Hospitals and clinics keep asking us for a way to disinfect patient rooms at night without tying up a cleaner. I want a self-driving robot that goes from room to room and treats each one with UV-C light and a fine mist of dilute hydrogen peroxide. We expect to sell 200 a year. Building one should cost about €7,000, and the first year's robots should pay off the tooling.

It has to pass between beds and lockers, so no more than 550 mm across in any direction. Keep it under 1.75 m tall so staff can see over it, and under 60 kg empty. It should light everything from bed frames to shelves, all round, with at least 100 µW/cm² at one metre. It carries 8 litres of liquid and mists at least 1 litre an hour. It runs four hours on a charge with everything on, at an average of 320 W. Our existing dock charges 25.6 V packs through two sprung pads, 32 mm apart and 79 mm above the floor.

Ward floors have 10 mm door sills and 5 degree ramps. It must manage both with a full tank, reach 0.7 m/s in corridors, and stay put on a ramp if the power fails. It mustn't fall over on a 10 degree tilt or drive down a staircase. The light must go out as soon as someone walks in or opens the machine. Cleaners should be able to refill it and change lamps without tools. It gets wiped down daily, so no cables on the outside.

The designer's answer:

## What the ward asks in newtons and watt-hours

I plan on 52 kg empty, so 60 kg or 589 N full.

- **Ramp:** 589 × sin 5° = 51 N. Rolling adds about 12 N and pulling away at 0.5 m/s² adds 30 N, so 93 N in all. On 82.5 mm wheels that is 3.8 N m each.
- **Sill:** a driven 165 mm tyre on a 10 mm edge needs a friction of tan(acos(72.5/82.5)) = 0.54.
- **Energy:** 320 W × 4 h = 1,280 Wh, which is 50 Ah at 25.6 V.

## Choices that set the layout

| Question | Taken | Alternative | Why it loses |
|---|---|---|---|
| Where the lamps go | Three bays round the tank, three slots in a slim neck | One tier above the body | Base, tank and mist unit reach over 740 mm, so lamps above them leave bed frames in shadow |
| Drive | Motors inside the wheels | Geared motors inboard | Only 61 mm lies between tyre and battery cage, and the wheel's carrier takes 26 |
| Floor contact | Sprung drive wheels, four castors | All wheels rigid | A castor on the sill would lift a drive tyre off the floor |
| Mist | Ultrasonic bath and blower | Compressed-air nozzle | Adds a noisy compressor and peroxide under pressure |
| Covers | Thermoformed | Injection moulded | Thirteen kinds of formed piece would each need a costly steel tool, shared by 200 sets |

## Light round a tank

Each bay holds two 15 W T8 tubes between 338 and 836 mm up. Each neck slot holds one 10 W tube between 987 and 1,366 mm. That is 6 × 15 + 3 × 10 = 120 W. The slots face the gaps between the bays. Two 10 mm rods guard each bay and stand 6 mm proud of the glass.

The tank fills the middle: about 269 cm² inside × 31.4 cm = 8.4 litres. A pump lifts liquid to a 1.2 l/h atomiser. A blower sends the fog up a 40 mm duct in the neck to four outlets in the cap, and condensate runs back down the duct. No tank opening lies under the liquid, and a tray below catches spills.

## Wheels that grip at a sill

The track is 320 mm. The base has a waist so that the laser scanner can look out, and its inside radius is 189 mm. The tyres' outer faces stand at 180 mm; a 350 mm track would put them at 195 mm, through the cover.

Each wheel slides 10 mm up and down on two 12 mm rods. Its two springs have 2.4 mm wire and 9 coils of 25.6 mm mean diameter, so 2.24 N/mm. Compressed from 86 to 52 mm each gives 76 N, and four give 304 N. With about 71 N of wheel weight, the tyres carry 375 N of the 589. At full bump the springs give 394 N, less than the empty robot's sprung weight of roughly 440 N, so they can't lift it off its castors.

| Per wheel | Needed | Available |
|---|---|---|
| Ramp, pulling away | 3.8 N m | 5 N m rated |
| Tyre on the sill: 188 N × 39.4 mm | 7.4 N m | 12 N m peak |
| Holding on the ramp: 51 N × 82.5 mm / 2 | 2.1 N m | 5 N m spring-applied brake |

There is no reducer. Two deep-groove bearings carry each hub on a fixed hollow axle. The tyre's middle stands 49 mm outside the rods, so 188 N puts 9.2 N m of tilt on two ball bushings that bear 10 N m each.

A 50 mm castor wheel meeting 10 mm needs a push of 1.33 times its load. Fixed wheels of the same size, hung 3 mm off the floor ahead of the castors, cut that to 0.96. Five more fixed wheels, 5 mm off the floor, catch the robot when it leans.

## Pieces, materials and processes at 200 a year

| Pieces | Material | Process, and what it asks |
|---|---|---|
| Bottom plate | Steel, 6 mm | Laser, tapped; its weight sits low |
| Top and shoulder plates | Aluminium 6061 | Laser, tapped; flat |
| Battery guards, gear trays | Steel sheet, 2 mm | Laser and bend; open flanges |
| Hubs | Aluminium 6061 | Turned; round features |
| Carriers | Aluminium 6061 | Milled from three sides |
| Posts | 20 × 20 aluminium profile | Sawn, tapped |
| Body and head covers | ASA, which stands light better than ABS | Thermoformed; 3 mm wall, rounded edges |
| Skirts, belly pan, drip tray | ABS | Thermoformed |
| Reflectors | Aluminium 1050, bright at 254 nm | Laser and bend under film |
| Neck shells, lamp surrounds | Aluminium 5052, beside the lamps | Laser, rolled |
| Tank | HDPE | Rotational moulding; even wall, no core |
| Atomiser tray and lid | PP | Turned from rod |
| Cover bosses | ASA | Printed; bonded or screwed in |

Motors, brakes, castors, battery, computer, sensors, ballasts, lamp holders, pump and atomiser are bought.

## Stopping light and wheels without the computer

The door's reed switch and three person detectors under the head cut the lamp supply in hardware, through its switches and a separate relay. Four cliff sensors and the relays of the front and rear safety edges open the motor drivers' permits directly. The drivers are capped at 0.7 m/s, from which the robot stops at 1.3 m/s² in 0.7² / 2.6 = 0.19 m; from the motors' full 0.83 m/s it would take 0.27 m. The front sensors see the floor about 0.30 m ahead of the first nose wheel.

## Leads, hoses and the neck

Each motor's lead leaves through its axle's 9 mm bore. One trunk climbs from the base between a lamp bay and a gear tray. Neck wires run in the corners between the reflectors, outside the duct. The pump's hoses are 6 mm with push-in fittings, and the tray drains under the robot through a 10 mm hose.

## Building up, and getting back in

The base is built first: castors, battery, electronics, wheel units, springs and bridges. The top plate follows with its posts, then tank, mist unit, lamp bays and gear trays. Neck, covers and head follow, and the tubes go in last.

Tubes come out by a quarter turn. The filler's bung sits behind a magnet-held door. Two screws free the front skirt for computer and scanner; four free the rear shell for ballasts and filters. For wheels and battery, the drained tower lifts off on four screws. Taking out the tank means removing the body covers, duct and mist unit first, which I accept because the pump can empty it in place.

## Check against the brief

Four things called for below are not in the model yet, and each one holds up its release: the wider base, the larger battery, the safety-rated scanner with its opening, and the switches on the screwed covers.

- **Across, 550 mm:** met, 458 mm over both safety edges. The wider base called for below must stay within 550 over them.
- **Height, 1.75 m:** met, 1,574 mm over the outlets.
- **Empty mass, 60 kg:** to be worked out again. I estimate 52 kg as modelled and 55 with the larger battery. At 550 mm across, the bottom plate alone grows by up to 0.07 m² of 6 mm steel, or 3.3 kg, which leaves under 2 kg for all other changes.
- **8 litres:** met, with 0.4 litres of air.
- **100 µW/cm² all round:** to be tested; I estimate 180 at one metre with bare tubes, and their FEP coating takes some of it. Shelves level with the neck face only single 10 W tubes, so the light there has to be worked out separately.
- **Mist, 1 l/h:** to be tested. The atomiser is rated 1.2, but some condenses in the duct.
- **Four hours at 320 W:** missed once the pack ages, and to be tested with a new one. Lamps, mist and electronics take about 260 W, leaving 60 W for losses and driving. Capacity is exactly 1,280 Wh, with nothing for ageing. The pack must hold 1,280 / 0.8 = 1,600 Wh to last until it has faded to 80%; that adds about 3 kg and needs a larger cage. The present one is hemmed in on all sides, so it can grow only if the wider base called for below sets the wheel units further apart.
- **Dock:** to be tested. The contacts are 32 mm apart and 79 mm up, as asked, and the rear safety edge passes below them, with its top at 73 mm. It stands 2 mm further out than they do, so the dock's pads must end above 73 mm and reach more than 2 mm past the dock's front, or the edge may stop the robot before it charges. I have to ask the buyer for the pads' sizes; if they don't suit, the edge must sit lower, or further in with contacts that spring back, so that a flat wall still presses it.
- **0.7 m/s:** met, 96 rpm gives 0.83 m/s, capped at 0.7.
- **5° ramp, and holding without power:** met; the brakes hold 121 N against 51 N, or 58 N if the changes use up all 60 kg. Pulling away then takes 4.4 of the rated 5 N m.
- **10 mm sill:** to be tested. It needs a dry edge, taken forward and slowly.
- **10° tilt:** to be tested; I estimate 17° empty.
- **Stairs:** to be tested; with the drivers capped at 0.7 m/s the margin is about 110 mm, where the motors' full speed would leave 30.
- **Lamp cut-off:** provided in hardware for people and the door, to be tested; missed for the screwed covers, which have no switch. Each must get one, in series with the door's. Where they sit on the frame and how their leads run has to be worked out.
- **Refilling and lamps without tools:** met; the 54 mm filler mouth has a bung pulled by hand, and the tubes sit in twist-lock holders.
- **No outside cables:** met; all leads and hoses run inside the covers, and those of the safety edges enter the skirts behind the edges.
- **Daily wiping:** to be tested. Alcohol can craze the acrylic sensor bands and windows, so the buyer must tell us which wipes the wards use; if they hold alcohol, these pieces need another plastic.
- **€7,000 and tooling:** not costed. Before release, the parts and labour of one robot must be added up, and the tooling shared over the first 200. Thermoforming, laser-cut sheet and bought units serve it; the safety-rated scanner, larger battery and coated tubes work against it.

Weak spots:

- A push of about 60 N at the head can overturn the empty robot, so staff must push the body. The base and its anti-tip wheels must spread towards 550 mm. At most that moves the line it tips over from about 160 to 206 mm out, and the push to 60 × 206 / 160 = 77 N; how far to go, and whether the head must also come down, has to be worked out and tested, hard stops included.
- Hard stops nod it onto its nose wheels by an estimated 4 to 5°. The wider base must set castors and nose wheels further out to reduce this; by how much is still to be calculated.
- The bumper yields 4 mm, enough only below 0.1 m/s, so scanner and sonars must slow the robot first. The scanner must be a safety-rated one that cuts the forward permit itself, at a price still to be found. It must look out through an opening instead of the tinted window, since it can't check a second pane for dirt.
- The battery blocks the scanner's view to the rear, so a second safety edge at the back cuts the reverse permit, and the drivers hold reverse to 0.05 m/s. That stops in 0.05² / 2.6 = 1 mm and leaves 3 mm for the edge to switch; from 0.1 m/s the stop alone takes 3.8 mm. Against a flat wall the charging contacts, 2 mm behind the edge's face, leave it only 1 mm, and whether it switches in time there has to be tested. The limit also slows a turn on the spot to about 18° a second.
- A sharp corner can still reach a tube between the rods, and the drive's peak pull of 290 N against an edge would bend them onto the glass. So the tubes have an FEP coating that holds in glass and mercury, at the cost of some light.

design.py (build123d, millimetres) builds the pieces and their assembly, and ends with product, the parts list, where each made piece names the folder of its shop programs. Its other words: bodies: what moves as one, the first standing still; joins: how the copies of a body hold; joints: a tree, each at 0 in the pose drawn; stops: copies that meet at the end of a range; rolls: how it runs on the floor; springs: their two ends; cables: drawn only; order: each copy with the way it comes from, and how far; show: about six seconds of the product at work; along: threaded on before the wire is fixed; carries: the load of its use; yearly: how many are made in a year; spec: the ratings, loads, sizes and flows of such a product; drives: what moves each axis; tools: tool points with their payload. Part 1 of 5:

FILE: design.py
"""Two-tier UV-C and mist disinfection robot on a round differential-drive base.

The front faces -y and the axle runs along x. Bearings count from the front toward +x.
The covers are cut from one skin, so they share the robot's own origin.
"""

from functools import cache
from math import asin, atan2, ceil, cos, degrees, hypot, radians, sin, tan

from build123d import *


# ---------------------------------------------------------------- the skin
WALL = 3  # thermoformed covers
SEAM = 0.4  # half the gap between two cover halves
BOND, STRAY = 0.2, 0.1  # tape under what sits on the free side of a formed cover; how far that side may stand out
BASE_R = 225
PAN_Z, PAN_TOP, PAN_R = 22, 48, 209
SKIRT_Z, SKIRT_TOP, WAIST_Z, WAIST_R = 40, 164, 158, 192
BAND_Z, BAND_TOP, BAND_R, BAND_T, BAND_ARC = 89, 117, 222.5, 2, 179.7
WINDOW_R, WINDOW_T, WINDOW_TOP, RING_ARC = WAIST_R + BOND, 2, 196, 359.8
BUMPER_Z, BUMPER_TOP, BUMPER_ARC = 55, 78, 112
RING_Z, RING_TOP, RING_SEAM, RING_OPENING = 199, 214, 0.6, 182
SHOULDER_TOP, SHOULDER_OPENING = 289, 159
LEDGE_Z, RECESS_R = 252, 178
EYE_Z, EYE, EYE_CUTTER, EYE_CUTTER_Y = 264, (48, 18), 25, -182
GRILLE_Z, GRILLE_D, GRILLE = 270, 4, [side * a for side in (1, -1) for a in range(18, 61, 3)]
SOUND_PORT_D, SOUND_PORT_BEARINGS = 8, (72, 288)  # one beyond each end of the grille
BODY_Z, BODY_TOP, BODY_R, BODY_TOP_R = 277, 916, 183, 177
BODY_LEAN = degrees(atan2(BODY_R - BODY_TOP_R, BODY_TOP - BODY_Z))
BROW_R, BROW_RISE = 78, 10
BAYS = (60, 180, 300)
BAY_Z, BAY_TOP, BAY_W = 338, 836, 112
SURROUND_SIDE, SURROUND_END, SURROUND_T = 9, 15, 1.5
BEAD_T, BEAD_INSET = 6, 1  # the raised bar on each end of a surround
PLINTH_Y, PLINTH_W, PLINTH_Z, FLANK = -184.5, 158, 412, 15
DOOR_Y, DOOR_W, DOOR_Z, DOOR_TOP, DOOR_DEPTH = -197 - BOND, 150, 428, 826, 12
HATCH_Z, HATCH = 640, (104, 320, 40)
HANDLE_Z, HANDLE, HANDLE_SCREWS = 560, (30, 120), (-40, 40)
BUTTON_Z, BUTTON_D = 768, 30
CAP_TOP, CHIN_Z, CHIN_Y, CHIN_W, CHIN_R, CHEEK_R, CAP_DRAFT = 930, 828, -201, 180, 6, 20, 3
SCREEN_Y, SCREEN_Z, SCREEN_LEAN, SCREEN = -180, 877, 30, (124, 71)
NECK_R, NECK_T, NECK_SEAM = 72, 1.5, 0.4
SLOTS = (0, 120, 240)
SLOT_Z, SLOT_TOP, SLOT_ARC = 987, 1366, 46
FRONT_NECK_ARC = 2 * SLOTS[1] - SLOT_ARC - NECK_SEAM  # the shells meet at the edges of the two rear slots
REAR_NECK_ARC = 360 - FRONT_NECK_ARC - 2 * NECK_SEAM
HEAD_R, FLARE_KNEE, FLARE_LIP, FLARE_TOP = 162.5, (78, 1416), 1471, 1485
TRIM_R, TRIM_Z, TRIM_TOP, TRIM_T, TRIM_SEAM = 159, 1478, 1507, 1.5, 150
CROWN_Z, HEAD_TOP = 1503, 1562
FACET_Y, FACET_SLOPE, PANE, PANE_DOWN = -80, 27, (132, 50), 32
OUTLET_R, OUTLET_D, OUTLET_BORE, OUTLET_BEARINGS = 64, 16, 11, (90, 150, 210, 270)
DETECTOR_Z, DETECTOR_D, DETECTOR_BEARINGS = 1437, 20, (20, 140, 260)
DETECTOR_DIP, DETECTOR_PEG, DETECTOR_PEG_D = 15, 16, 3  # the lens looks this far below level, and a peg keeps it upright
VENT, VENT_FIELDS, FILTER = (70, 5), (-219, 228), (86, 84, 5)  # from the middle of the lamp bays
VENT_LEVELS = [middle + 11 * k for middle in VENT_FIELDS for k in range(-3, 4)]

# ---------------------------------------------------------------- running gear
WHEEL_R, TRACK, TYRE_W, STROKE = 82.5, 320, 40, 10
HUB_R, HUB_LIP_R, HUB_BORE_R, HUB_HALF, HUB_WALL, HUB_BOLT_R = 72, 74, 63, 16, 4, 67.5
AXLE_END, AXLE_SHOULDER, AXLE_D, AXLE_FLAT, AXLE_BORE, AXLE_BORE_END = -62, -36, 16, 6.5, 9, -7
STATOR_Z, STATOR_TOP, STATOR_SEAT, STATOR_FLAT = -2, 6, 20, 8.5
LEAD_SLOT_Z, LEAD_SLOT = -11.5, (15, 7)
INNER_BEARING, INNER_BEARING_Z = (17, 30, 7), -27  # 6903
OUTER_BEARING, OUTER_BEARING_Z = (12, 28, 8), 16  # 6001
SEAL, SEAL_Z = (17, 28, 5), -34
CARRIER_X, CARRIER, CARRIER_TOP, CARRIER_STEP, CLAMP = 111, (26, 112), 38.5, 2.5, (26, 46, 8)
CARRIER_HEEL, CLAMP_HOLES = 1 - AXLE_FLAT, [(0, y) for y in (-15, 15)]
GUIDE_Y, GUIDE_D, GUIDE_HOLE, BUSH_D, BUSH_L = 42, 12, 6.4, 21, 57  # LM12LUU ball bushings: each bears 10 N m of tilt
SPRING_WIRE, SPRING_D, SPRING_COILS, SPRING_FREE = 2.4, 28, 9, 86  # the tyres carry most of the weight, so they grip at a sill, yet the springs cannot lift the empty chassis off its casters
BRAKE_D, BRAKE_L, BRAKE_DISC_Z, BRAKE_DISC, HUB_BOSS_R, HUB_FLATS, HUB_FLATS_END = 106, 14, -26, (96, 2), 20, 37, -21
BRAKE_HOLES = [(-24, y) for y in (-22, 22)]
CASTER_X, CASTER_Y, CASTER_R, CASTER_W, CASTER_TRAIL, CASTER_PITCH, CASTER_PLATE = 105, 122, 25, 18, 15, 34, 2.5  # as far out as they can swivel inside the belly pan
SILL_WHEELS, SILL_WHEEL_LIFT = [(0, -174), (0, -122)], 3  # fixed wheels just off the floor climb a 10 mm sill first, and carry the nose until the front casters are on it
ANTI_TIP_X, ANTI_TIP_Y, ANTI_TIP_REAR = 157, 97, 180  # fixed wheels before and behind each tyre, and at the tail, catch the robot when it is pushed
ANTI_TIP_R, ANTI_TIP_W, ANTI_TIP_LIFT = 20, 16, 5  # those behind the tyres also take half of a sill for the rear casters
WHEEL_OPENING_X, WHEEL_OPENING, CASTER_OPENING, SILL_OPENING, ANTI_TIP_OPENING, BUMPER_LEAD_D = 154, (66, 152, 8), 84, (32, 56, 6), (28, 46, 9), 5

# ---------------------------------------------------------------- chassis
FLOOR_Z, FLOOR_T, FLOOR_R = 65, 6, 216
PILLAR_L, PILLAR_D, BRIDGE_T, DECK_T, DECK_R = 102, 16, 6, 5, 170
LOWER_PILLAR_Y, UPPER_PILLAR_Y = 72, 90
FLOOR_TOP = FLOOR_Z + FLOOR_T
BRIDGE_Z = FLOOR_TOP + PILLAR_L
DECK_Z = BRIDGE_Z + BRIDGE_T + PILLAR_L
DECK_TOP = DECK_Z + DECK_T
SPRING_Z, BUSH_Z = WHEEL_R + CARRIER_TOP, WHEEL_R + CARRIER_STEP
BUMP_Z = BUSH_Z + BUSH_L + STROKE
BATTERY, BATTERY_Y, BATTERY_PAD, PAD_GAP = (150, 230, 200), 15, (15, 140, 3), 2
CAGE_X, CAGE_Y, SIDE_PAD = BATTERY[0] / 2 + PAD_GAP, BATTERY[1] / 2 + PAD_GAP, (20, 70, 8)  # foam takes up the pack's tolerance
SHEET = 2  # brackets, bent on a radius of one thickness
GUARD_FOOT_X, GUARD_FOOT_Y, LEAD_NOTCH = 88, 60, 48
DRIVER_Z, DRIVER_HOLES = 230, [(x, y) for x in (-56, 56) for y in (-22, 22)]
PCB_T, STANDOFF_L = 1.6, 10
POWER_PCB, POWER_PCB_Z, POWER_PCB_HOLES = (132, 100), 213, [(x, y) for x in (-60, 60) for y in (-30, 30)]
PEG_D, POWER_PEGS = 3, [*[(x, -43.4) for x in (-50.3, -37.7, 37.7, 50.3)], (-59.4, 1.6), (-59.4, 18.4), (61.4, 18)]  # for the pegs of Mini-Fit and Micro-Fit sockets
COMPUTER, COMPUTER_Y, COMPUTER_HOLES = (88, 80, 45), -147, [(-52, 0), (52, 0)]
SCANNER_Y, SCANNER_SHELF_T, SCANNER_LEGS = -145, 3, 70
SCANNER_HOLES = [(x, y) for x in (-30, 30) for y in (-30, 30)]
SCANNER_FEET = [(x, y) for x in (-76, 76) for y in (-31, 31)]
PAN_FEET = [(x, y) for x in (-50, 50) for y in (-185, 185)]
CLIFF_R, CLIFF_Z, CLIFF_DIP, CLIFF_BEARINGS = 205, 110, 20, (20, 160, 200, 340)  # they look through the dark band at the floor, 370 mm ahead of the leading casters
IR_EYE, TWO_EARS = 16, [(-16, 0), (16, 0)]
SONAR_D, SONAR_BEARINGS = 15, (30, 150, 210, 330)
SKIRT_BOSS_R, SKIRT_BOSS_BEARINGS, SKIRT_BOSS_H, BOSS_H = 207, (48, 312, 132, 228), 42, 12
RING_SCREW_R, RING_BOSS_TOP, RING_BOSS_ARC, RING_BEARINGS = 204, 230, 12, [half + a for half in (0, 180) for a in (-65, 0, 65)]
CONTACT_X, CONTACT_D, CONTACT_BLOCK, CONTACT_BLOCK_Y, CONTACT_BLOCK_HOLES = 16, 10, (72, 16, 16), 204, [(-29, 0), (29, 0)]
CONTACT_L = BASE_R + 2 - CONTACT_BLOCK_Y - CONTACT_BLOCK[1] // 2
CONTACTOR_AT, FUSE_AT, WIDE_EARS = (-45, 165), (45, 165), [(-27, 0), (27, 0)]
EDGE_RELAY, EDGE_RELAY_AT, EDGE_RELAY_HOLES, EDGE_RELAY_PLUGS = (48, 22, 20), (0, -199), [(-30, 0), (30, 0)], (-18, -6, 6, 18)
REAR_RELAY_AT, REAR_EDGE_DOWN, REAR_LEAD_BEARING, REAR_LEAD_NOTCH = (114, 118), 5, 145, 12  # the rear bumper sits lower than the front one, to pass under the charging contacts
CAMERA_Y, CAMERA_HOLES, SPEAKER_R, SPEAKER_BEARING = -151, [(-32, 0), (32, 0)], 150, 291
FLANGE_R, FLANGE_BEARINGS, REAR_CLIP_BEARINGS, FOOT_BOSS_BEARINGS, CLIP_RISE = 165, (45, 315), (120, 240), (85, 275), 16

# ---------------------------------------------------------------- tower
POST, POST_X, POST_Y, POST_L = 20, 76, 122, 602
SLOT_NUT = 12, 0.8, 5.5  # its length, and how deep its two faces lie in the slot
ROOF_Z, ROOF_T, ROOF_R, ROOF_FRONT = DECK_TOP + POST_L, 4, 172, -142
ROOF_TOP = ROOF_Z + ROOF_T
HEAD_BOSS_R, HEAD_BOSS_BEARINGS = 162, (45, 315)
CAP_FEET = [(-150, -40), (150, -40), (-30, 134), (30, 134)]  # the rear pair backs the stop button
STOP_AT, STOP_D, MAIN_SWITCH_AT, RELEASE_AT, MAIN_SWITCH_D = (0, 122), 22, (-55, 85), (-85, 55), 19
TUBE_D, LONG_TUBE, SHORT_TUBE, PIN_PITCH = 26, 437, 331, 12.7  # T8 tubes with G13 caps
HOLDER_H, HOLDER_NOSE, NIPPLE_D, NIPPLE_FLATS = 29, 1.2, 12, 10.5  # sprung noses leave about 2 mm of give for the longest tubes of IEC 60081
TUBE_X, TUBE_R, NECK_TUBE_R = 18, 147, 53
ROD_X, ROD_R, ROD_D, ROD_END_D = 44, 161, 10, 6  # the rods stand 6 proud of the glass, more than the drive's pull bends the pair
MIRROR_T, MIRROR_R, MIRROR_BACK, MIRROR_LIP, MIRROR_OVER = 0.8, 125, 40, (59, 163), 34
MIRROR_SCREW_X, MIRROR_SCREW_OVER = 20, 22
BRACKET_W, BRACKET_FOOT_R, BRACKET_DOWEL_X, BRACKET_SCREW_X = 64, 112, 23, 10
DOWEL_D, DOWEL_L, DOWEL_HOLE = 4, 10, 3.97
TRAYS, TRAY_R, TRAY_W, TRAY_FOOT_R = (120, 240), 116, 104, 127
BALLASTS, BALLAST_HOLES = [(-25, 400), (25, 400), (0, 570)], [(0, -69), (0, 69)]
CONTROL_PCB, CONTROL_PCB_Z, CONTROL_PCB_HOLES = (100, 116), 709, [(x, y) for x in (-45, 45) for y in (-53, 53)]
ROUTER_HOLES = [(-42, 0), (42, 0)]
FAN_Z, FAN_HOLES = 815, [(x * 71.5 / 2, y * 71.5 / 2) for x in (-1, 1) for y in (-1, 1)]  # 80 mm fan frame
HINGE_X, HINGE_Y, HINGE_LEVELS, HINGE_SCREW_X, HINGE_SCREW_Z, DOOR_SWING = -78.5, -187.5, (520, 710), -63, 14, 110
HINGE_NOTCH, HINGE_BAR = (20, 42, 4), (16, 246, 3)
CATCH_X, CATCH_Z, REED_Z = 62, 620, 700
REED_OFFSET = 8  # the magnet faces one blade of the reed, so its field runs along it

# ---------------------------------------------------------------- mist unit
TANK_LINE = [(0, -158), (46, -158, 44), (64, -70, 120), (64, 92, 30), (0, 92)]  # half the plan; it passes between the posts
TANK_H, TANK_WALL, TANK_EDGE, TANK_FOOT = 322, 4, 10, (20, 20, 6)
DRIP_T, DRIP_H, DRIP_GAP, DRIP_EDGE, DRIP_Z = 2, 40, 4, 20, DECK_TOP
TRAY_DRAIN, DRAIN_D, DRAIN_BORE, DRAIN_L, DRAIN_WAY, HOSE_D, PAN_DRAIN, PAN_DRAIN_D = (18, -116), 8, 6, 32, 24, 10, (47, -114), 14
TANK_Z = DRIP_Z + DRIP_T + TANK_FOOT[2]
TANK_TOP = TANK_Z + TANK_H
FILLER_Y, FILLER_D, FILLER_BORE, FILLER_H = -113, 64, 54, 24
PAD_H, PAD = 8, (20, 20, 12)  # the gap over the tank, and the foam that is squeezed into it
SHELF_Z = TANK_TOP + PAD_H
SHELF_FLANGE, SHELF_EAR = 28, 38  # the ears hold the screws above the bung, where a key has room
SHELF_TOP, SHELF_SCREW_Z = SHELF_Z + SHEET, SHELF_Z + SHELF_FLANGE
BATH_Y, BATH_R, BATH_BORE_R, BATH_H, BATH_FLOOR, BATH_SCREW_R = 18, 58, 50, 110, 9, 54
FOGGER_D, FOGGER_Z, FOGGER_SEAT = 58, 4, 61
LID_T, LID_SPIGOT, SPIGOT_R = 6, 8, BATH_BORE_R - 0.1
PILOT_D, PILOT_DEPTH = 2.2, 12.5  # screws cut their own thread in the plastic
GLAND_HOLE, PLUG_HOLE, OVERFLOW_HOLE, DUCT_HOLE, GASKET = 10, 16, 19, 44, (1.5, 1.2)  # holes for rubber sleeves; a gasket, free and squeezed
LID_TOP = SHELF_TOP + BATH_H + LID_T
OVERFLOW_Y, OVERFLOW_D, OVERFLOW_WALL, OVERFLOW_L, SUCTION_AT = -23, 14, 2, 76, (-40, -88)
OVERFLOW_Z, WEEP_D = TANK_TOP - 12, 1.5  # the weep hole empties the tray when the pump stops
WEEP_Z = SHELF_TOP + BATH_FLOOR + WEEP_D - OVERFLOW_Z
BLOWER_Y, BLOWER_TURN, BLOWER_HOLES, BLOWER_PORT = 50, 45, [(-16, 16), (16, -16)], 28
FLOAT_AT, INLET_AT, FOGGER_LEAD_AT = (39, 14), (-38, 10), (-32, 36)
FEED_D, FEED_WALL, DIP_Z, DIP_TOP, FEED_L = 6, 1, TANK_Z + TANK_WALL + 4, SHELF_TOP + 20, 45
FEED_TOP, UNION_D, UNION_L, UNION_SOCKET = LID_TOP + 20, 12, 34, 15
PROBE_AT, PROBE_HEAD_D = (40, -88), 10
PUMP, PUMP_Y, PUMP_HOLES, PUMP_PORT_X, PUMP_PORT_H = (70, 34, 36), -59, [(-44, 0), (44, 0)], 22, 6
PUMP_TOP, COUPLING_D, COUPLING_L = SHELF_TOP + PUMP[2] + PUMP_PORT_H, 16, 36
DUCT_D, DUCT_WALL, DUCT_SOCKET, DUCT_TOP = 40, 2, 10, 1530
DUCT_WEEP_D, DUCT_WEEP_DOWN = 3, 4.5  # condensate in the manifold runs back through a hole over the grommet
DUCT_L = DUCT_TOP - LID_TOP + DUCT_SOCKET
MANIFOLD_Y, MANIFOLD_Z, MANIFOLD_R, MANIFOLD_T, MANIFOLD_HOLE = 9, 1520, 85, 2, 46

# ---------------------------------------------------------------- neck and head frame
NECK_CIRCLE_R, NECK_LEGS, DISC_T, DISC_R, SPINE_L, NECK_ROD_D = 57.5, 80, 8, 70.3, 393, 10
DISC_Z = ROOF_TOP + NECK_LEGS
SPINE_Z = DISC_Z + DISC_T
TOP_DISC_Z = SPINE_Z + SPINE_L
FLARE_Z = TOP_DISC_Z + DISC_T
NECK_LEG_BEARINGS, NECK_ROD_BEARINGS, HEAD_LEG_BEARINGS = range(30, 360, 60), (60, 180, 300), (30, 150, 270)
NECK_SCREW_BEARINGS, NECK_WAY_R, NECK_WAY_D = (72, 288, 168, 192), 37, 15
SPINE_R, SPINE_BACK, SPINE_LIP = 29, 17, (29, 63)
HEAD_LEGS = 90
WASHERS = {4: (4.3, 9, 0.5), 5: (5.3, 10, 0.5)}  # spring washers, pressed flat
HEAD_LEG_Z = FLARE_Z + WALL + WASHERS[5][2]
SPIDER_Z = HEAD_LEG_Z + HEAD_LEGS
SPIDER_T, SPIDER_BEND_R, SPIDER_ROOT, SPIDER_TIP, SPIDER_BEARINGS, TRIM_SCREW_Z = 3, 4, 44, 18, range(45, 360, 90), 1496
SKY_CAMERA_Y, SKY_EYE, SKY_CAMERA_HOLES, SKY_STANDOFF_L = -110, 25, [(-21, 0), (21, 0)], 12
SKY_CAMERA_Z = SPIDER_Z + SKY_STANDOFF_L

# ---------------------------------------------------------------- cable ways
FLOOR_WAY, DECK_WAYS, ROOF_WAYS = (58, -114), [(-139, -4), (139, -4)], [(-100, 10), (100, 10)]
WAY_D, DECK_WAY_D, ROOF_WAY_D = 18, 32, 22  # for snap bushings that pass the plugs of their leads

BEARING_GRIP, RUBBER_GRIP = 0.01, 0.975  # N7 seats; rubber sleeves are moulded under size
HUB_THREAD, CLAMP_THREAD, PILLAR_THREAD, POST_THREAD, CONTACT_THREAD, NECK_ROD_THREAD = (4, 10), (5, 14), (6, 14), (6, 15), (5, 10), (5, 11)  # size, depth
LEAD_IN = 0.5
PITCH = {3: 0.5, 4: 0.7, 5: 0.8, 6: 1}
CLEAR = {3: 3.4, 4: 4.5, 5: 5.5, 6: 6.6}
CLINCH = {3: 4.2, 4: 5.4, 5: 6.4}  # holes for self-clinching nuts and standoffs
ON = (Align.CENTER, Align.CENTER, Align.MIN)
UNDER = (Align.CENTER, Align.CENTER, Align.MAX)
OVER = Rot(180, 0, 0)


# ================================================================ helpers
def polar(r, bearing):
    return r * sin(radians(bearing)), -r * cos(radians(bearing))


def circle(r, bearings):
    return [polar(r, a) for a in bearings]


def shifted(points, *centres):
    return [(x + u, y + v) for u, v in centres for x, y in points]


def swung(points, bearings):
    """Points drawn for the front, carried round to each bearing."""
    return [(x * cos(radians(a)) - y * sin(radians(a)), x * sin(radians(a)) + y * cos(radians(a))) for a in bearings for x, y in points]


def corners(x, y):
    return [(u, v) for u in (x, -x) for v in (-y, y)]


def above(points, z):
    return [Pos(x, y, z) for x, y in points]


def below(points, z):
    return [Pos(x, y, z) * OVER for x, y in points]


def facing(bearing, r, z, x=0):
    """A place whose own z looks outward at that bearing, and whose own y looks up."""
    return Rot(0, 0, bearing) * Pos(x, -r, z) * Rot(90, 0, 0)


def on(places, points, z):
    return [place * Pos(x, y, z) for place in places for x, y in points]


def body_r(z):
    return BODY_R + (BODY_TOP_R - BODY_R) * (z - BODY_Z) / (BODY_TOP - BODY_Z)


def on_body(bearing, z):
    """A place on the body's skin, square to it."""
    return facing(bearing, body_r(z), z) * Rot(-BODY_LEAN, 0, 0)


def outline(points):
    """A polygon; a third number rounds that corner."""
    with BuildSketch() as sketch:
        Polygon(*[p[:2] for p in points], align=None)
        for p in points:
            if len(p) > 2:
                fillet(sketch.vertices().sort_by_distance((p[0], p[1], 0))[0], p[2])
    return sketch.sketch


def both_sides(points):
    """The right half of an outline, with its mirror image."""
    return [*points, *[(-p[0], *p[1:]) for p in reversed(points)]]


def inset(points, depth):
    """The open line that runs at this depth to the left of the given one, with its radii to suit."""
    ways = [Vector(b[0] - a[0], b[1] - a[1]).normalized() for a, b in zip(points, points[1:])]
    line = []
    for p, u, v in zip(points, [ways[0], *ways], [*ways, ways[-1]]):
        step = Vector(-u.Y - v.Y, u.X + v.X) * depth / (1 + u.dot(v))
        radius = [p[2] - depth * (1 if u.cross(v).Z > 0 else -1)] if len(p) > 2 else []
        line.append((p[0] + step.X, p[1] + step.Y, *[r for r in radius if r > 0.01]))
    return line


def strip(points, t, r=None):
    """The section of a bent sheet that lies to the left of the line, with this inside radius."""
    r = r or t
    turns = [(b[0] - a[0]) * (c[1] - b[1]) - (b[1] - a[1]) * (c[0] - b[0]) for a, b, c in zip(points, points[1:], points[2:])]
    face = [points[0], *[(*p, r + t * (turn > 0)) for p, turn in zip(points[1:], turns)], points[-1]]
    return outline([*face, *reversed(inset(face, t))])


def turned(profile, arc=360, start=0):
    """A profile of (radius, height) revolved about z, from a bearing."""
    with BuildPart() as part:
        with BuildSketch(Plane.XZ.rotated((0, 0, start - 90 * (arc < 360)))):
            add(outline(profile))
        revolve(axis=Axis.Z, revolution_arc=arc)
    return part.part


def hoop(r0, r1, z0, z1, arc=360, bearing=0):
    return turned([(r0, z0), (r1, z0), (r1, z1), (r0, z1)], arc, (bearing - arc / 2) * (arc < 360))


def dome(profile, depth=0):
    """The solid inside a skin line that is drawn from below upward, this deep under the skin."""
    line = inset(profile, depth)
    ends = [[(0, p[1])] if p[0] > 1e-6 else [] for p in (line[0], line[-1])]
    return turned([*ends[0], *line, *ends[1]])


def slab(z0, z1, y0=-400, y1=400):
    return Solid.make_box(800, y1 - y0, z1 - z0, Plane((-400, y0, z0)))


def drill(places, d, depth=None):
    """Holes in the part that is being built."""
    with Locations(*places):
        Hole(d / 2, depth)


def pierce(points, d):
    """Holes in the sketch that is being drawn."""
    with Locations(*points):
        Circle(d / 2, mode=Mode.SUBTRACT)


def nipple_holes(places):
    """Holes with two flats, which keep a lamp holder from turning."""
    with BuildSketch(mode=Mode.PRIVATE) as hole:
        Circle(NIPPLE_D / 2 + 0.2)
        Rectangle(NIPPLE_FLATS + 0.4, 2 * NIPPLE_D, mode=Mode.INTERSECT)
    return [place * hole.sketch for place in places]


def lead_in(places, d):
    """Chamfers the mouths of holes that something is pushed into."""
    with Locations(*places):
        Cone(d / 2 - LEAD_IN, d / 2 + LEAD_IN, 2 * LEAD_IN, align=UNDER, mode=Mode.SUBTRACT)


def blind(d, depth):
    """The room that a drill leaves under z = 0."""
    return turned([(0, 0), (0, -depth - 0.3 * d), (d / 2, -depth), (d / 2, 0)])


def tap(places, d, depth):
    """Blind tapped holes, drilled three pitches deeper than the thread."""
    with Locations(*places):
        add(blind(d - PITCH[d], depth + 3 * PITCH[d]), mode=Mode.SUBTRACT)
        Cylinder(d / 2, depth, align=UNDER, mode=Mode.SUBTRACT)


def ridges(part):
    """The sharp outside edges of a solid."""
    found, rims = [], [(face, set(face.edges())) for face in part.faces()]
    for edge in part.edges():
        faces = [face for face, rim in rims if edge in rim]
        if len(faces) == 2:
            p = edge @ 0.5
            a, b = (f.normal_at(p) for f in faces)
            if a.get_angle(b) > 8 and not part.is_inside(p + (a - b).normalized() * 0.3):
                found.append(edge)
    return found


# ================================================================ skin lines, from below upward
PAN_LINE = [(0, PAN_Z), (PAN_R, PAN_Z, 6), (PAN_R + 2, PAN_TOP + 12)]
SKIRT_LINE = [(BASE_R - 18, SKIRT_Z - 19), (BASE_R, SKIRT_Z + 5, 12), (BASE_R, BAND_Z - 4, 5), (BAND_R, BAND_Z - 0.5, 1), (BAND_R, BAND_TOP + 0.5, 1), (BASE_R, BAND_TOP + 4, 5),
              (BASE_R, WAIST_Z - 3, 22), (WAIST_R, WAIST_Z), (WAIST_R, SKIRT_TOP + 18)]
RING_LINE = [(0, RING_Z), (BASE_R - 0.2, RING_Z, 13), (BASE_R + 0.5, RING_TOP + 10)]
SHOULDER_LINE = [(BASE_R + 0.5, RING_TOP - 10), (BASE_R - 1.5, 247, 55), (196, SHOULDER_TOP, 16), (0, SHOULDER_TOP)]
LEDGE_LINE = [SHOULDER_LINE[0], (BASE_R - 1.2, 238, 30), (BASE_R - 6.2, LEDGE_Z, 6), (RECESS_R, LEDGE_Z), (RECESS_R - 2, SHOULDER_TOP, 6), SHOULDER_LINE[-1]]
BODY_LINE = [(body_r(z), z) for z in (BODY_Z - 20, BODY_TOP + 20)]
FLARE_LINE = [(0, FLARE_Z), (NECK_R, FLARE_Z, 5), (*FLARE_KNEE, 55), (HEAD_R - 0.3, FLARE_LIP, 9), (HEAD_R + 0.8, FLARE_TOP + 10)]
CROWN_LINE = [(HEAD_R + 0.5, CROWN_Z - 10), (HEAD_R - 2.5, 1543, 36), (106, HEAD_TOP, 110), (0, HEAD_TOP)]
MANIFOLD_LINE = [(0, MANIFOLD_Z), (38, MANIFOLD_Z, 12), (76, MANIFOLD_Z + 12, 8), (77.5, HEAD_TOP - WALL - MANIFOLD_T, 1), (MANIFOLD_R + 8, HEAD_TOP - WALL - MANIFOLD_T)]

# ================================================================ where things stand
SIDES = [Rot(0, 0, 0), Rot(0, 0, 180)]
HUBS = [side * Pos(TRACK / 2, 0, WHEEL_R) * Rot(0, 90, 0) for side in SIDES]
CARRIERS = [side * Pos(CARRIER_X, 0, WHEEL_R) for side in SIDES]
GUIDES, LOWER_PILLARS, UPPER_PILLARS = (corners(CARRIER_X, y) for y in (GUIDE_Y, LOWER_PILLAR_Y, UPPER_PILLAR_Y))
CASTERS, POSTS = corners(CASTER_X, CASTER_Y), corners(POST_X, POST_Y)
CASTER_HOLES, ANTI_TIP_HOLES = corners(CASTER_PITCH / 2, CASTER_PITCH / 2), [(-CASTER_PITCH / 2, 0), (CASTER_PITCH / 2, 0)]
ANTI_TIPS = [*corners(ANTI_TIP_X, ANTI_TIP_Y), (0, ANTI_TIP_REAR)]
HUB_HOLES = circle(HUB_BOLT_R, range(0, 360, 60))
GUARDS = [Pos(0, BATTERY_Y, FLOOR_TOP) * side for side in SIDES]
GUARD_FEET = shifted(corners(GUARD_FOOT_X, GUARD_FOOT_Y), (0, BATTERY_Y))
DRIVERS = [Pos(0, BATTERY_Y) * facing(a, CAGE_X + SHEET, DRIVER_Z) for a in (90, 270)]
POWER_BOARD = facing(180, BATTERY_Y + CAGE_Y + STANDOFF_L, POWER_PCB_Z)
SIDE_PADS = [guard * facing(a, r, 65, x) * OVER for guard in GUARDS for a, r, x in ((90, CAGE_X, 0), (0, CAGE_Y, CAGE_X - 16), (180, CAGE_Y, 16 - CAGE_X))]
BAND_MIDDLE = (BAND_Z + BAND_TOP) / 2
SONARS = [facing(a, BAND_R + BAND_T, BAND_MIDDLE) for a in SONAR_BEARINGS]
CLIFFS = [Rot(0, 0, a) * Pos(0, -CLIFF_R, FLOOR_TOP) for a in CLIFF_BEARINGS]
CLIFF_EYES = [facing(a, BAND_R, CLIFF_Z - (BAND_R - CLIFF_R) * tan(radians(CLIFF_DIP))) for a in CLIFF_BEARINGS]
DOCK_EYE, DOCK_RECEIVER = facing(180, BAND_R, BAND_MIDDLE), Pos(0, CONTACT_BLOCK_Y, FLOOR_TOP + CONTACT_BLOCK[2])
CONTACTS = [facing(180, CONTACT_BLOCK_Y + CONTACT_BLOCK[1] / 2, FLOOR_TOP + CONTACT_BLOCK[2] / 2, x) for x in (-CONTACT_X, CONTACT_X)]
SKIRT_INSERT, WEEP = facing(0, BAND_R - WALL - SKIRT_BOSS_R, BAND_MIDDLE - FLOOR_TOP), facing(180, OVERFLOW_D / 2, WEEP_Z)
SKIRT_SEATS = [facing(a, BAND_R + STRAY, BAND_MIDDLE) for a in SKIRT_BOSS_BEARINGS]
RING_SEATS = below(circle(RING_SCREW_R, RING_BEARINGS), RING_Z - STRAY)
BUMPERS = [SIDES[0], Pos(0, 0, -REAR_EDGE_DOWN) * SIDES[1]]
BUMPER_LEAD, REAR_LEAD = facing(0, BASE_R, BUMPER_TOP - 4), facing(REAR_LEAD_BEARING, BASE_R, BUMPER_TOP - REAR_EDGE_DOWN - 4)
GRILLE_HOLES, SOUND_PORTS = ([facing(a, RECESS_R - 2, GRILLE_Z) for a in bearings] for bearings in (GRILLE, SOUND_PORT_BEARINGS))
SPEAKER = Rot(0, 0, SPEAKER_BEARING) * Pos(0, -SPEAKER_R, DECK_Z) * OVER
SPEAKER_HOLES = swung(shifted(WIDE_EARS, (0, -SPEAKER_R)), [SPEAKER_BEARING])
BAY_MIDDLE = (BAY_Z + BAY_TOP) / 2
SURROUND_R = body_r(BAY_Z - SURROUND_END)
BAY_ARC = 2 * degrees(asin(BAY_W / 2 / SURROUND_R))
SURROUND_ARC = BAY_ARC + 2 * degrees(SURROUND_SIDE / SURROUND_R)
BEAD_R, BEAD_ARC = SURROUND_R + SURROUND_T, SURROUND_ARC - 2 * degrees(BEAD_INSET / SURROUND_R)
BAY_PLACES = [Rot(0, 0, a) * Pos(0, 0, BAY_MIDDLE) for a in BAYS]
SURROUNDS = [bay * Pos(0, SURROUND_R - body_r(BAY_MIDDLE) - BOND, 0) * Rot(-BODY_LEAN, 0, 0) for bay in BAY_PLACES]
BEADS = [surround * Pos(0, 0, end * (BAY_TOP - BAY_Z + SURROUND_END) / 2) for surround in SURROUNDS for end in (-1, 1)]
BRACKETS = [bay * end * Pos(0, 0, BAY_Z - BAY_MIDDLE) for bay in BAY_PLACES for end in (Rot(0, 0, 0), Rot(0, 180, 0))]
TUBE_POINTS = [(x, -TUBE_R) for x in (-TUBE_X, TUBE_X)]
ROD_POINTS = [(x, -ROD_R) for x in (-ROD_X, ROD_X)]
BRACKET_DOWELS = [(x, -BRACKET_FOOT_R) for x in (-BRACKET_DOWEL_X, BRACKET_DOWEL_X)]
BRACKET_SCREWS = [(x, -BRACKET_FOOT_R) for x in (-BRACKET_SCREW_X, BRACKET_SCREW_X)]
MIRROR_SEATS = [facing(0, MIRROR_R - MIRROR_T, -MIRROR_SCREW_OVER, x) * OVER for x in (-MIRROR_SCREW_X, MIRROR_SCREW_X)]
TRAY_FACES = [facing(a, TRAY_R + SHEET, 0) for a in TRAYS]
TRAY_DOWELS, TRAY_SCREWS = ([(x, -TRAY_FOOT_R) for x in (-half, half)] for half in (38, 24))
DOWELS = [*swung(BRACKET_DOWELS, BAYS), *swung(TRAY_DOWELS, TRAYS)]
BALLAST_PLACES, FAN_PLACES = on(TRAY_FACES, BALLASTS, 0), on(TRAY_FACES, [(0, FAN_Z)], 0)
CONTROL_BOARD, ROUTER = TRAY_FACES[0] * Pos(0, CONTROL_PCB_Z, STANDOFF_L - SHEET), TRAY_FACES[1] * Pos(0, CONTROL_PCB_Z)
REAR_SHELF_SEATS = [facing(a, POST_X + POST / 2, SHELF_SCREW_Z, x) for a, x in ((90, POST_Y), (270, -POST_Y))]
FRONT_SHELF_SEATS = [facing(a, POST_X - POST / 2 - SHEET, SHELF_SCREW_Z, x) * OVER for a, x in ((90, -POST_Y), (270, POST_Y))]  # from inside: the lamp bays stand outside these posts
BATH_FEET, LID_HOLES = circle(BATH_SCREW_R, (60, 180, 300)), circle(BATH_SCREW_R, (50, 130, 230, 310))
BLOWER_SCREWS = shifted(swung(BLOWER_HOLES, [BLOWER_TURN]), (0, BLOWER_Y))
SCREEN_PLACE = Pos(0, SCREEN_Y, SCREEN_Z) * Rot(90 - SCREEN_LEAN, 0, 0)
DOOR_FACE = facing(0, -DOOR_Y, 0)
PLINTH_FACE = facing(0, -PLINTH_Y, 0)
HINGE_HOLES = [(HINGE_SCREW_X, z + dz) for z in HINGE_LEVELS for dz in (-HINGE_SCREW_Z, HINGE_SCREW_Z)]
HINGE_BAR_PLACE = PLINTH_FACE * Pos(HINGE_SCREW_X, sum(HINGE_LEVELS) / 2, -WALL - HINGE_BAR[2])
HINGE_BAR_HOLES = shifted(HINGE_HOLES, (-HINGE_SCREW_X, -sum(HINGE_LEVELS) / 2))
REAR_SCREW_LEVELS = (SHOULDER_TOP + CLIP_RISE, ROOF_Z - CLIP_RISE)
REAR_SEATS = [facing(a, body_r(z), z) for z in REAR_SCREW_LEVELS for a in REAR_CLIP_BEARINGS]
FILTERS = [on_body(a, BAY_MIDDLE + z) * Pos(0, 0, -WALL) * Rot(-90, 0, 0) for a in TRAYS for z in VENT_FIELDS]
UPPER_CLIP_R = FLANGE_R + body_r(ROOF_Z) - body_r(SHOULDER_TOP + CLIP_RISE + 8)
CRADLE_LEVELS = (BAY_Z - 9, BAY_TOP + 9)  # holes under each lamp surround, by which a shell is screwed down for routing
SPINE_PLACES = [Rot(0, 0, a) * Pos(0, 0, SPINE_Z + SPINE_L / 2) for a in SLOTS]
NECK_ENDS = [place * end * Pos(0, -NECK_TUBE_R, -SPINE_L / 2) for end in (Rot(0, 0, 0), Rot(0, 180, 0)) for place in SPINE_PLACES]
NECK_SEATS = [facing(a, NECK_R, TOP_DISC_Z + DISC_T / 2) for a in NECK_SCREW_BEARINGS]
FLARE_SLOPE = atan2(FLARE_LIP - FLARE_KNEE[1], HEAD_R - 0.3 - FLARE_KNEE[0])
DETECTORS = [facing(a, FLARE_KNEE[0] + (DETECTOR_Z - FLARE_KNEE[1]) / tan(FLARE_SLOPE), DETECTOR_Z) * Rot(90 - degrees(FLARE_SLOPE), 0, 0) for a in DETECTOR_BEARINGS]
TRIM_SEATS = [facing(a, TRIM_R, TRIM_SCREW_Z) for a in SPIDER_BEARINGS]
FACET = Pos(0, FACET_Y, HEAD_TOP) * Rot(FACET_SLOPE, 0, 0)
OUTLETS, DUCT_WEEP = circle(OUTLET_R, OUTLET_BEARINGS), facing(180, DUCT_D / 2, DUCT_L - DUCT_WEEP_DOWN)


# ================================================================ covers
def pan_openings():
    """One on each side for the tyre, its brake, two casters and two anti-tip wheels; slots for the wheels at the nose and the tail"""
    (_, nose), (_, second) = SILL_WHEELS
    inner, outer = WHEEL_OPENING_X - WHEEL_OPENING[0] / 2, ANTI_TIP_X + ANTI_TIP_OPENING[0] / 2
    with BuildSketch() as sketch:
        with Locations(*on(SIDES, [(WHEEL_OPENING_X, 0)], 0)):
            RectangleRounded(*WHEEL_OPENING)
        with Locations(*on(SIDES, [((inner + outer) / 2, 0)], 0)):
            RectangleRounded(outer - inner, 2 * ANTI_TIP_Y + ANTI_TIP_OPENING[1], ANTI_TIP_OPENING[2])
        with Locations(*CASTERS):
            Circle(CASTER_OPENING / 2)
        with Locations((0, (nose + second) / 2)):
            RectangleRounded(SILL_OPENING[0], second - nose + SILL_OPENING[1], SILL_OPENING[2])
        with Locations((0, ANTI_TIP_REAR)):
            RectangleRounded(*ANTI_TIP_OPENING)
    return sketch.sketch


def make_belly_pan():
    with BuildPart() as part:
        add(dome(PAN_LINE) & slab(PAN_Z, PAN_TOP))
        add(dome(PAN_LINE, WALL), mode=Mode.SUBTRACT)
        with BuildSketch(Plane.XY.offset(PAN_Z)):
            add(pan_openings())
            with Locations(PAN_DRAIN):  # the way of the drip tray's hose
                Circle(PAN_DRAIN_D / 2)
        extrude(amount=WALL + 1, mode=Mode.SUBTRACT)
        drill(above(PAN_FEET, PAN_Z), CLEAR[4], WALL + 1)
    return part.part


def skirt_half(y0, y1):
    with BuildPart() as part:
        add(dome(SKIRT_LINE) & slab(SKIRT_Z, SKIRT_TOP, y0, y1))
        add(dome(SKIRT_LINE, WALL), mode=Mode.SUBTRACT)
        drill(SONARS, SONAR_D, 8)
        drill(CLIFF_EYES, IR_EYE, 8)
        drill(SKIRT_SEATS, CLEAR[4], WALL + 1)
    return part.part


def make_front_skirt():
    with BuildPart() as part:
        add(skirt_half(-400, -SEAM))
        drill([BUMPER_LEAD], BUMPER_LEAD_D, 5)  # the bumper's lead
    return part.part


def make_rear_skirt():
    with BuildPart() as part:
        add(skirt_half(SEAM, 400))
        drill(CONTACTS, CONTACT_D + 2, 15)
        drill([DOCK_EYE], IR_EYE, 8)
        drill([REAR_LEAD], BUMPER_LEAD_D, 5)  # the rear bumper's lead
    return part.part


def make_sensor_band():
    with BuildPart() as part:
        add(hoop(BAND_R, BAND_R + BAND_T, BAND_Z, BAND_TOP, BAND_ARC))
        drill(SONARS, SONAR_D + 1.4, 4)
        drill(SKIRT_SEATS, 9, 4)  # the skirt's black screws lie flush in the band
    return part.part


def make_scanner_window():
    with BuildPart() as part:
        add(hoop(WINDOW_R, WINDOW_R + WINDOW_T, WAIST_Z + RING_SEAM, WINDOW_TOP, BAND_ARC))
    return part.part


def make_base_ring():
    """One half of the ring; three screws hold it up to bosses in the shoulder."""
    with BuildPart() as part:
        add(dome(RING_LINE) & slab(RING_Z, RING_TOP - RING_SEAM, -400, -SEAM))
        add(dome(RING_LINE, WALL), mode=Mode.SUBTRACT)
        drill([Pos(0, 0, RING_Z)], 2 * RING_OPENING)
        drill(RING_SEATS, CLEAR[4])
    return part.part


@cache
def shoulder_form(depth):
    """The dome over the base. Its front half steps back to a ledge, under the body's apron."""
    with BuildPart() as rear:
        add(dome(SHOULDER_LINE, depth + 0.1))
        split(bisect_by=Plane((0, 1 + depth, LEDGE_Z), z_dir=(0, 1, -0.2)))
        end = rear.faces().filter_by(GeomType.PLANE).sort_by(Axis.Y)[0]
        fillet(end.edges().filter_by(lambda e: e.center().Z > RING_TOP - 5), 5 - depth)
    with BuildPart() as part:
        add(dome(LEDGE_LINE, depth))
        add(rear.part)
    return part.part


def make_base_shoulder():
    with BuildPart() as part:
        add(shoulder_form(0) & slab(RING_TOP, SHOULDER_TOP))
        add(shoulder_form(WALL), mode=Mode.SUBTRACT)
        drill([Pos(0, 0, SHOULDER_TOP)], 2 * SHOULDER_OPENING)
        drill(above(circle(FLANGE_R, FLANGE_BEARINGS + REAR_CLIP_BEARINGS + FOOT_BOSS_BEARINGS), SHOULDER_TOP), CLEAR[4], WALL + 1)
        with BuildSketch(Plane.XY.offset(EYE_Z)):  # a disc cutter bevels the ends of the camera's window
            with Locations((0, EYE_CUTTER_Y)):
                SlotOverall(EYE[0] + 7, EYE_CUTTER)
        extrude(amount=EYE[1] / 2, both=True, mode=Mode.SUBTRACT)
        drill(GRILLE_HOLES, GRILLE_D, 5)
        drill(SOUND_PORTS, SOUND_PORT_D, 5)
    return part.part


def tongue(width, z0, z1, low, high, face, height, edge, depth):
    """A raised panel with drafted flanks and a round lower end; its sizes hold at its face, y = face."""
    less = depth * (1 / cos(radians(FLANK)) - tan(radians(FLANK)))
    with BuildPart() as part:
        with BuildSketch(Plane.XZ.offset(-face - depth)):
            add(outline(both_sides([(width / 2 - less, z0 + less, low - less), (width / 2 - less, z1 - less, high - less)])))
        extrude(amount=height, dir=(0, 1, 0), taper=-FLANK)
        fillet(part.faces().sort_by(Axis.Y)[0].edges(), edge - depth)
    return part.part


@cache
def front_form(depth):
    with BuildPart() as part:
        add(dome(BODY_LINE, depth))
        add(tongue(PLINTH_W, PLINTH_Z, BODY_TOP + 8, 54, 8, PLINTH_Y, 36, 5, depth))
        with Locations(Pos(0, BROW_R - BODY_R - BROW_RISE, BODY_Z + 2) * Rot(0, 0, 90)):
            Sphere(BROW_R - depth)
    return part.part


def bay_window():
    with BuildSketch() as sketch:
        RectangleRounded(BAY_W + 2, BAY_TOP - BAY_Z + 2, 4)
    return sketch.sketch


def bay_windows(bearings):
    for a in bearings:
        extrude(on_body(a, BAY_MIDDLE) * bay_window(), amount=20, both=True, mode=Mode.SUBTRACT)
        drill([facing(a, body_r(z), z) for z in CRADLE_LEVELS], CLEAR[4], WALL + 1)


def chin_outline(gap):
    """What the shoulder cap takes of the body, as seen from the front."""
    return [(CHIN_W / 2 + gap, CHIN_Z - gap, CHIN_R + gap), (CHIN_W / 2 + gap, BODY_TOP - gap, CHEEK_R - gap), (BASE_R, BODY_TOP - gap), (BASE_R, CAP_TOP + 20)]


def make_front_shell():
    with BuildPart() as part:
        add(front_form(0) & slab(BODY_Z, BODY_TOP - 0.5, -400, -SEAM))
        add(front_form(WALL), mode=Mode.SUBTRACT)
        bay_windows((BAYS[0], BAYS[2]))
        with BuildSketch(Plane(PLINTH_FACE)):
            add(outline(both_sides(chin_outline(0.5))))
            with Locations((0, HATCH_Z)):
                RectangleRounded(*HATCH)
        extrude(amount=-70, both=True, mode=Mode.SUBTRACT)
        drill(on([PLINTH_FACE], HINGE_HOLES, 0), CLEAR[3], 4)
    return part.part


def make_rear_shell():
    with BuildPart() as part:
        add(dome(BODY_LINE) & slab(SHOULDER_TOP + 0.5, BODY_TOP - 0.5, SEAM))
        add(dome(BODY_LINE, WALL), mode=Mode.SUBTRACT)
        bay_windows(BAYS[1:2])
        for a in TRAYS:
            with BuildSketch(Plane(on_body(a, BAY_MIDDLE))):
                with Locations(*[(0, z) for z in VENT_LEVELS]):
                    SlotOverall(*VENT)
            extrude(amount=15, both=True, mode=Mode.SUBTRACT)
        drill(REAR_SEATS, CLEAR[4], 4)
    return part.part


def make_lamp_surround():
    """A bright frame, rolled to the body; it stands about the middle of its bay."""
    r, half = SURROUND_R, (BAY_TOP - BAY_Z) / 2
    with BuildPart() as part:
        add(hoop(r, r + SURROUND_T, -half - SURROUND_END, half + SURROUND_END, SURROUND_ARC))
        add(hoop(r - 1, r + 3, -half, half, BAY_ARC), mode=Mode.SUBTRACT)
        fillet(part.edges().filter_by(lambda e: e.length < 2 * SURROUND_T), 4)
    return part.part


def make_surround_bead():
    half = SURROUND_END / 2 - BEAD_INSET
    with BuildPart() as part:
        add(hoop(BEAD_R, BEAD_R + BEAD_T, -half, half, BEAD_ARC))
        fillet(part.edges().filter_by(GeomType.LINE).filter_by(lambda e: e.length < 1.5 * BEAD_T), 3)
    return part.part


def door_form(depth):
    lean = DOOR_DEPTH * tan(radians(FLANK))
    return tongue(DOOR_W - 2 * lean, DOOR_Z + lean, DOOR_TOP - lean, 47, 7, DOOR_Y, DOOR_DEPTH + 8, 6, depth)

def make_door():
    with BuildPart() as part:
        add(door_form(0) & slab(0, CAP_TOP, -400, DOOR_Y + DOOR_DEPTH))
        add(door_form(WALL), mode=Mode.SUBTRACT)
        drill([DOOR_FACE * Pos(0, BUTTON_Z)], BUTTON_D + 0.4, 4)
        drill(on([DOOR_FACE], [(0, HANDLE_Z + z) for z in HANDLE_SCREWS], 0), CLEAR[3], 4)
        with Locations(*[(-DOOR_W / 2, DOOR_Y + DOOR_DEPTH, z) for z in HINGE_LEVELS]):  # notches for the hinges
            Box(HINGE_NOTCH[0], 2 * HINGE_NOTCH[2], HINGE_NOTCH[1], mode=Mode.SUBTRACT)
    return part.part


def make_door_handle():
    with BuildPart() as part:
        with BuildSketch():
            SlotOverall(HANDLE[1] - 12, HANDLE[0] - 16, rotation=90)
        extrude(amount=4)
        with BuildSketch(Plane.XY.offset(4)):
            SlotOverall(HANDLE[1], HANDLE[0], rotation=90)
        extrude(amount=6)
        fillet(part.faces().sort_by(Axis.Z)[-1].edges(), 4.5)
        drill([(0, z, 0) for z in HANDLE_SCREWS], 2.3, 8)
    return part.part


@cache
def cap_form(depth):
    lean, low = tan(radians(CAP_DRAFT)), CHIN_Z - 10
    flank = lambda y: PLINTH_W / 2 + (y - PLINTH_Y) * tan(radians(FLANK))
    plan = inset([(0, CHIN_Y), (flank(CHIN_Y), CHIN_Y), (flank(-120), -120)], depth)[1:]
    with BuildPart() as part:
        with BuildSketch(Plane.XY.offset(low)):
            add(outline(both_sides(plan)))
        extrude(amount=CAP_TOP - depth - low, dir=(0, 0, 1), taper=CAP_DRAFT)
        with Locations((0, 0, low)):
            Cone(*[BODY_TOP_R - depth + (BODY_TOP - z) * lean for z in (low, CAP_TOP - depth)], CAP_TOP - depth - low, align=ON, rotation=(0, 0, 90))
        split(bisect_by=Plane(SCREEN_PLACE).offset(-depth), keep=Keep.BOTTOM)
        fillet([e for e in ridges(part.part) if e.center().Z > low + 1], 5 - depth)
    return part.part


def screen_opening():
    with BuildSketch() as sketch:
        RectangleRounded(SCREEN[0] + 0.6, SCREEN[1] + 0.6, 3)
    return sketch.sketch


def make_shoulder_cap():
    with BuildPart() as part:
        add(cap_form(0) & slab(CHIN_Z, CAP_TOP))
        add(cap_form(WALL), mode=Mode.SUBTRACT)
        add(slab(0, BODY_TOP, -100), mode=Mode.SUBTRACT)
        with BuildSketch(Plane.XZ.offset(90)):
            add(outline([(0, CHIN_Z), (0, CHIN_Z - 5), (BASE_R, CHIN_Z - 5), *reversed(chin_outline(0)[:3])]))
            mirror(about=Plane.YZ)
        extrude(amount=120, mode=Mode.SUBTRACT)
        with BuildSketch(Plane(SCREEN_PLACE)):
            add(screen_opening())
        extrude(amount=WALL + 0.5, both=True, mode=Mode.SUBTRACT)
        for points, d in (([(0, 0)], 2 * NECK_R + 1), ([STOP_AT], STOP_D + 0.3), ([MAIN_SWITCH_AT, RELEASE_AT], MAIN_SWITCH_D + 0.3), (CAP_FEET, CLEAR[4])):
            drill(above(points, CAP_TOP), d, WALL + 1)
    return part.part


def neck_shell(arc, bearing):
    with BuildPart() as part:
        add(hoop(NECK_R - NECK_T, NECK_R, ROOF_TOP, FLARE_Z + 0.5, arc, bearing))
        for a in SLOTS:
            add(hoop(NECK_R - 3, NECK_R + 1, SLOT_Z, SLOT_TOP, SLOT_ARC, a), mode=Mode.SUBTRACT)
        drill(NECK_SEATS, CLEAR[3], 3)
    return part.part


def make_front_neck_shell():
    return neck_shell(FRONT_NECK_ARC, 0)


def make_rear_neck_shell():
    return neck_shell(REAR_NECK_ARC, 180)


def flare_opening():
    """The way through the flare's floor, which leaves three tongues for the head's legs."""
    with BuildSketch() as sketch:
        Circle(NECK_R - 8)
        for a in HEAD_LEG_BEARINGS:
            with Locations(polar(NECK_CIRCLE_R + 10, a)):
                SlotCenterToCenter(20, 14, rotation=a + 90, mode=Mode.SUBTRACT)
        fillet(sketch.vertices().filter_by(lambda v: hypot(v.X, v.Y) > NECK_R - 8.1 and v.Y ** 2 > 1e-6), 3.5)
    return sketch.sketch


def make_head_flare():
    with BuildPart() as part:
        add(dome(FLARE_LINE) & slab(FLARE_Z, FLARE_TOP))
        add(dome(FLARE_LINE, WALL), mode=Mode.SUBTRACT)
        extrude(Pos(0, 0, FLARE_Z) * flare_opening(), amount=WALL + 1, dir=(0, 0, 1), mode=Mode.SUBTRACT)
        drill(above(circle(NECK_CIRCLE_R, HEAD_LEG_BEARINGS), FLARE_Z), CLEAR[5], WALL + 1)
        drill(DETECTORS, DETECTOR_D, 6)
        drill(on(DETECTORS, [(0, DETECTOR_PEG)], 0), DETECTOR_PEG_D + 0.4, 6)
    return part.part


def make_trim_ring():
    with BuildPart() as part:
        add(hoop(TRIM_R - TRIM_T, TRIM_R, TRIM_Z, TRIM_TOP, RING_ARC, TRIM_SEAM - 180))
        drill(TRIM_SEATS, CLEAR[3], 3)
    return part.part


@cache
def crown_form(depth):
    with BuildPart() as part:
        add(dome(CROWN_LINE, depth))
        split(bisect_by=Plane(FACET).offset(-depth), keep=Keep.BOTTOM)
        fillet(part.faces().sort_by(Axis(Plane(FACET).origin, Plane(FACET).z_dir))[-1].edges(), 8 - depth)
    return part.part


def make_head_cap():
    with BuildPart() as part:
        add(crown_form(0) & slab(CROWN_Z, HEAD_TOP))
        add(crown_form(WALL), mode=Mode.SUBTRACT)
        drill(above(OUTLETS, HEAD_TOP), OUTLET_D, WALL + 1)
        drill([FACET * Pos(0, -PANE_DOWN)], SKY_EYE, WALL + 1)  # the ceiling camera's view
    return part.part


def make_head_window():
    with BuildPart() as part:
        with BuildSketch():
            RectangleRounded(*PANE, 6)
        extrude(amount=2)
    return part.part
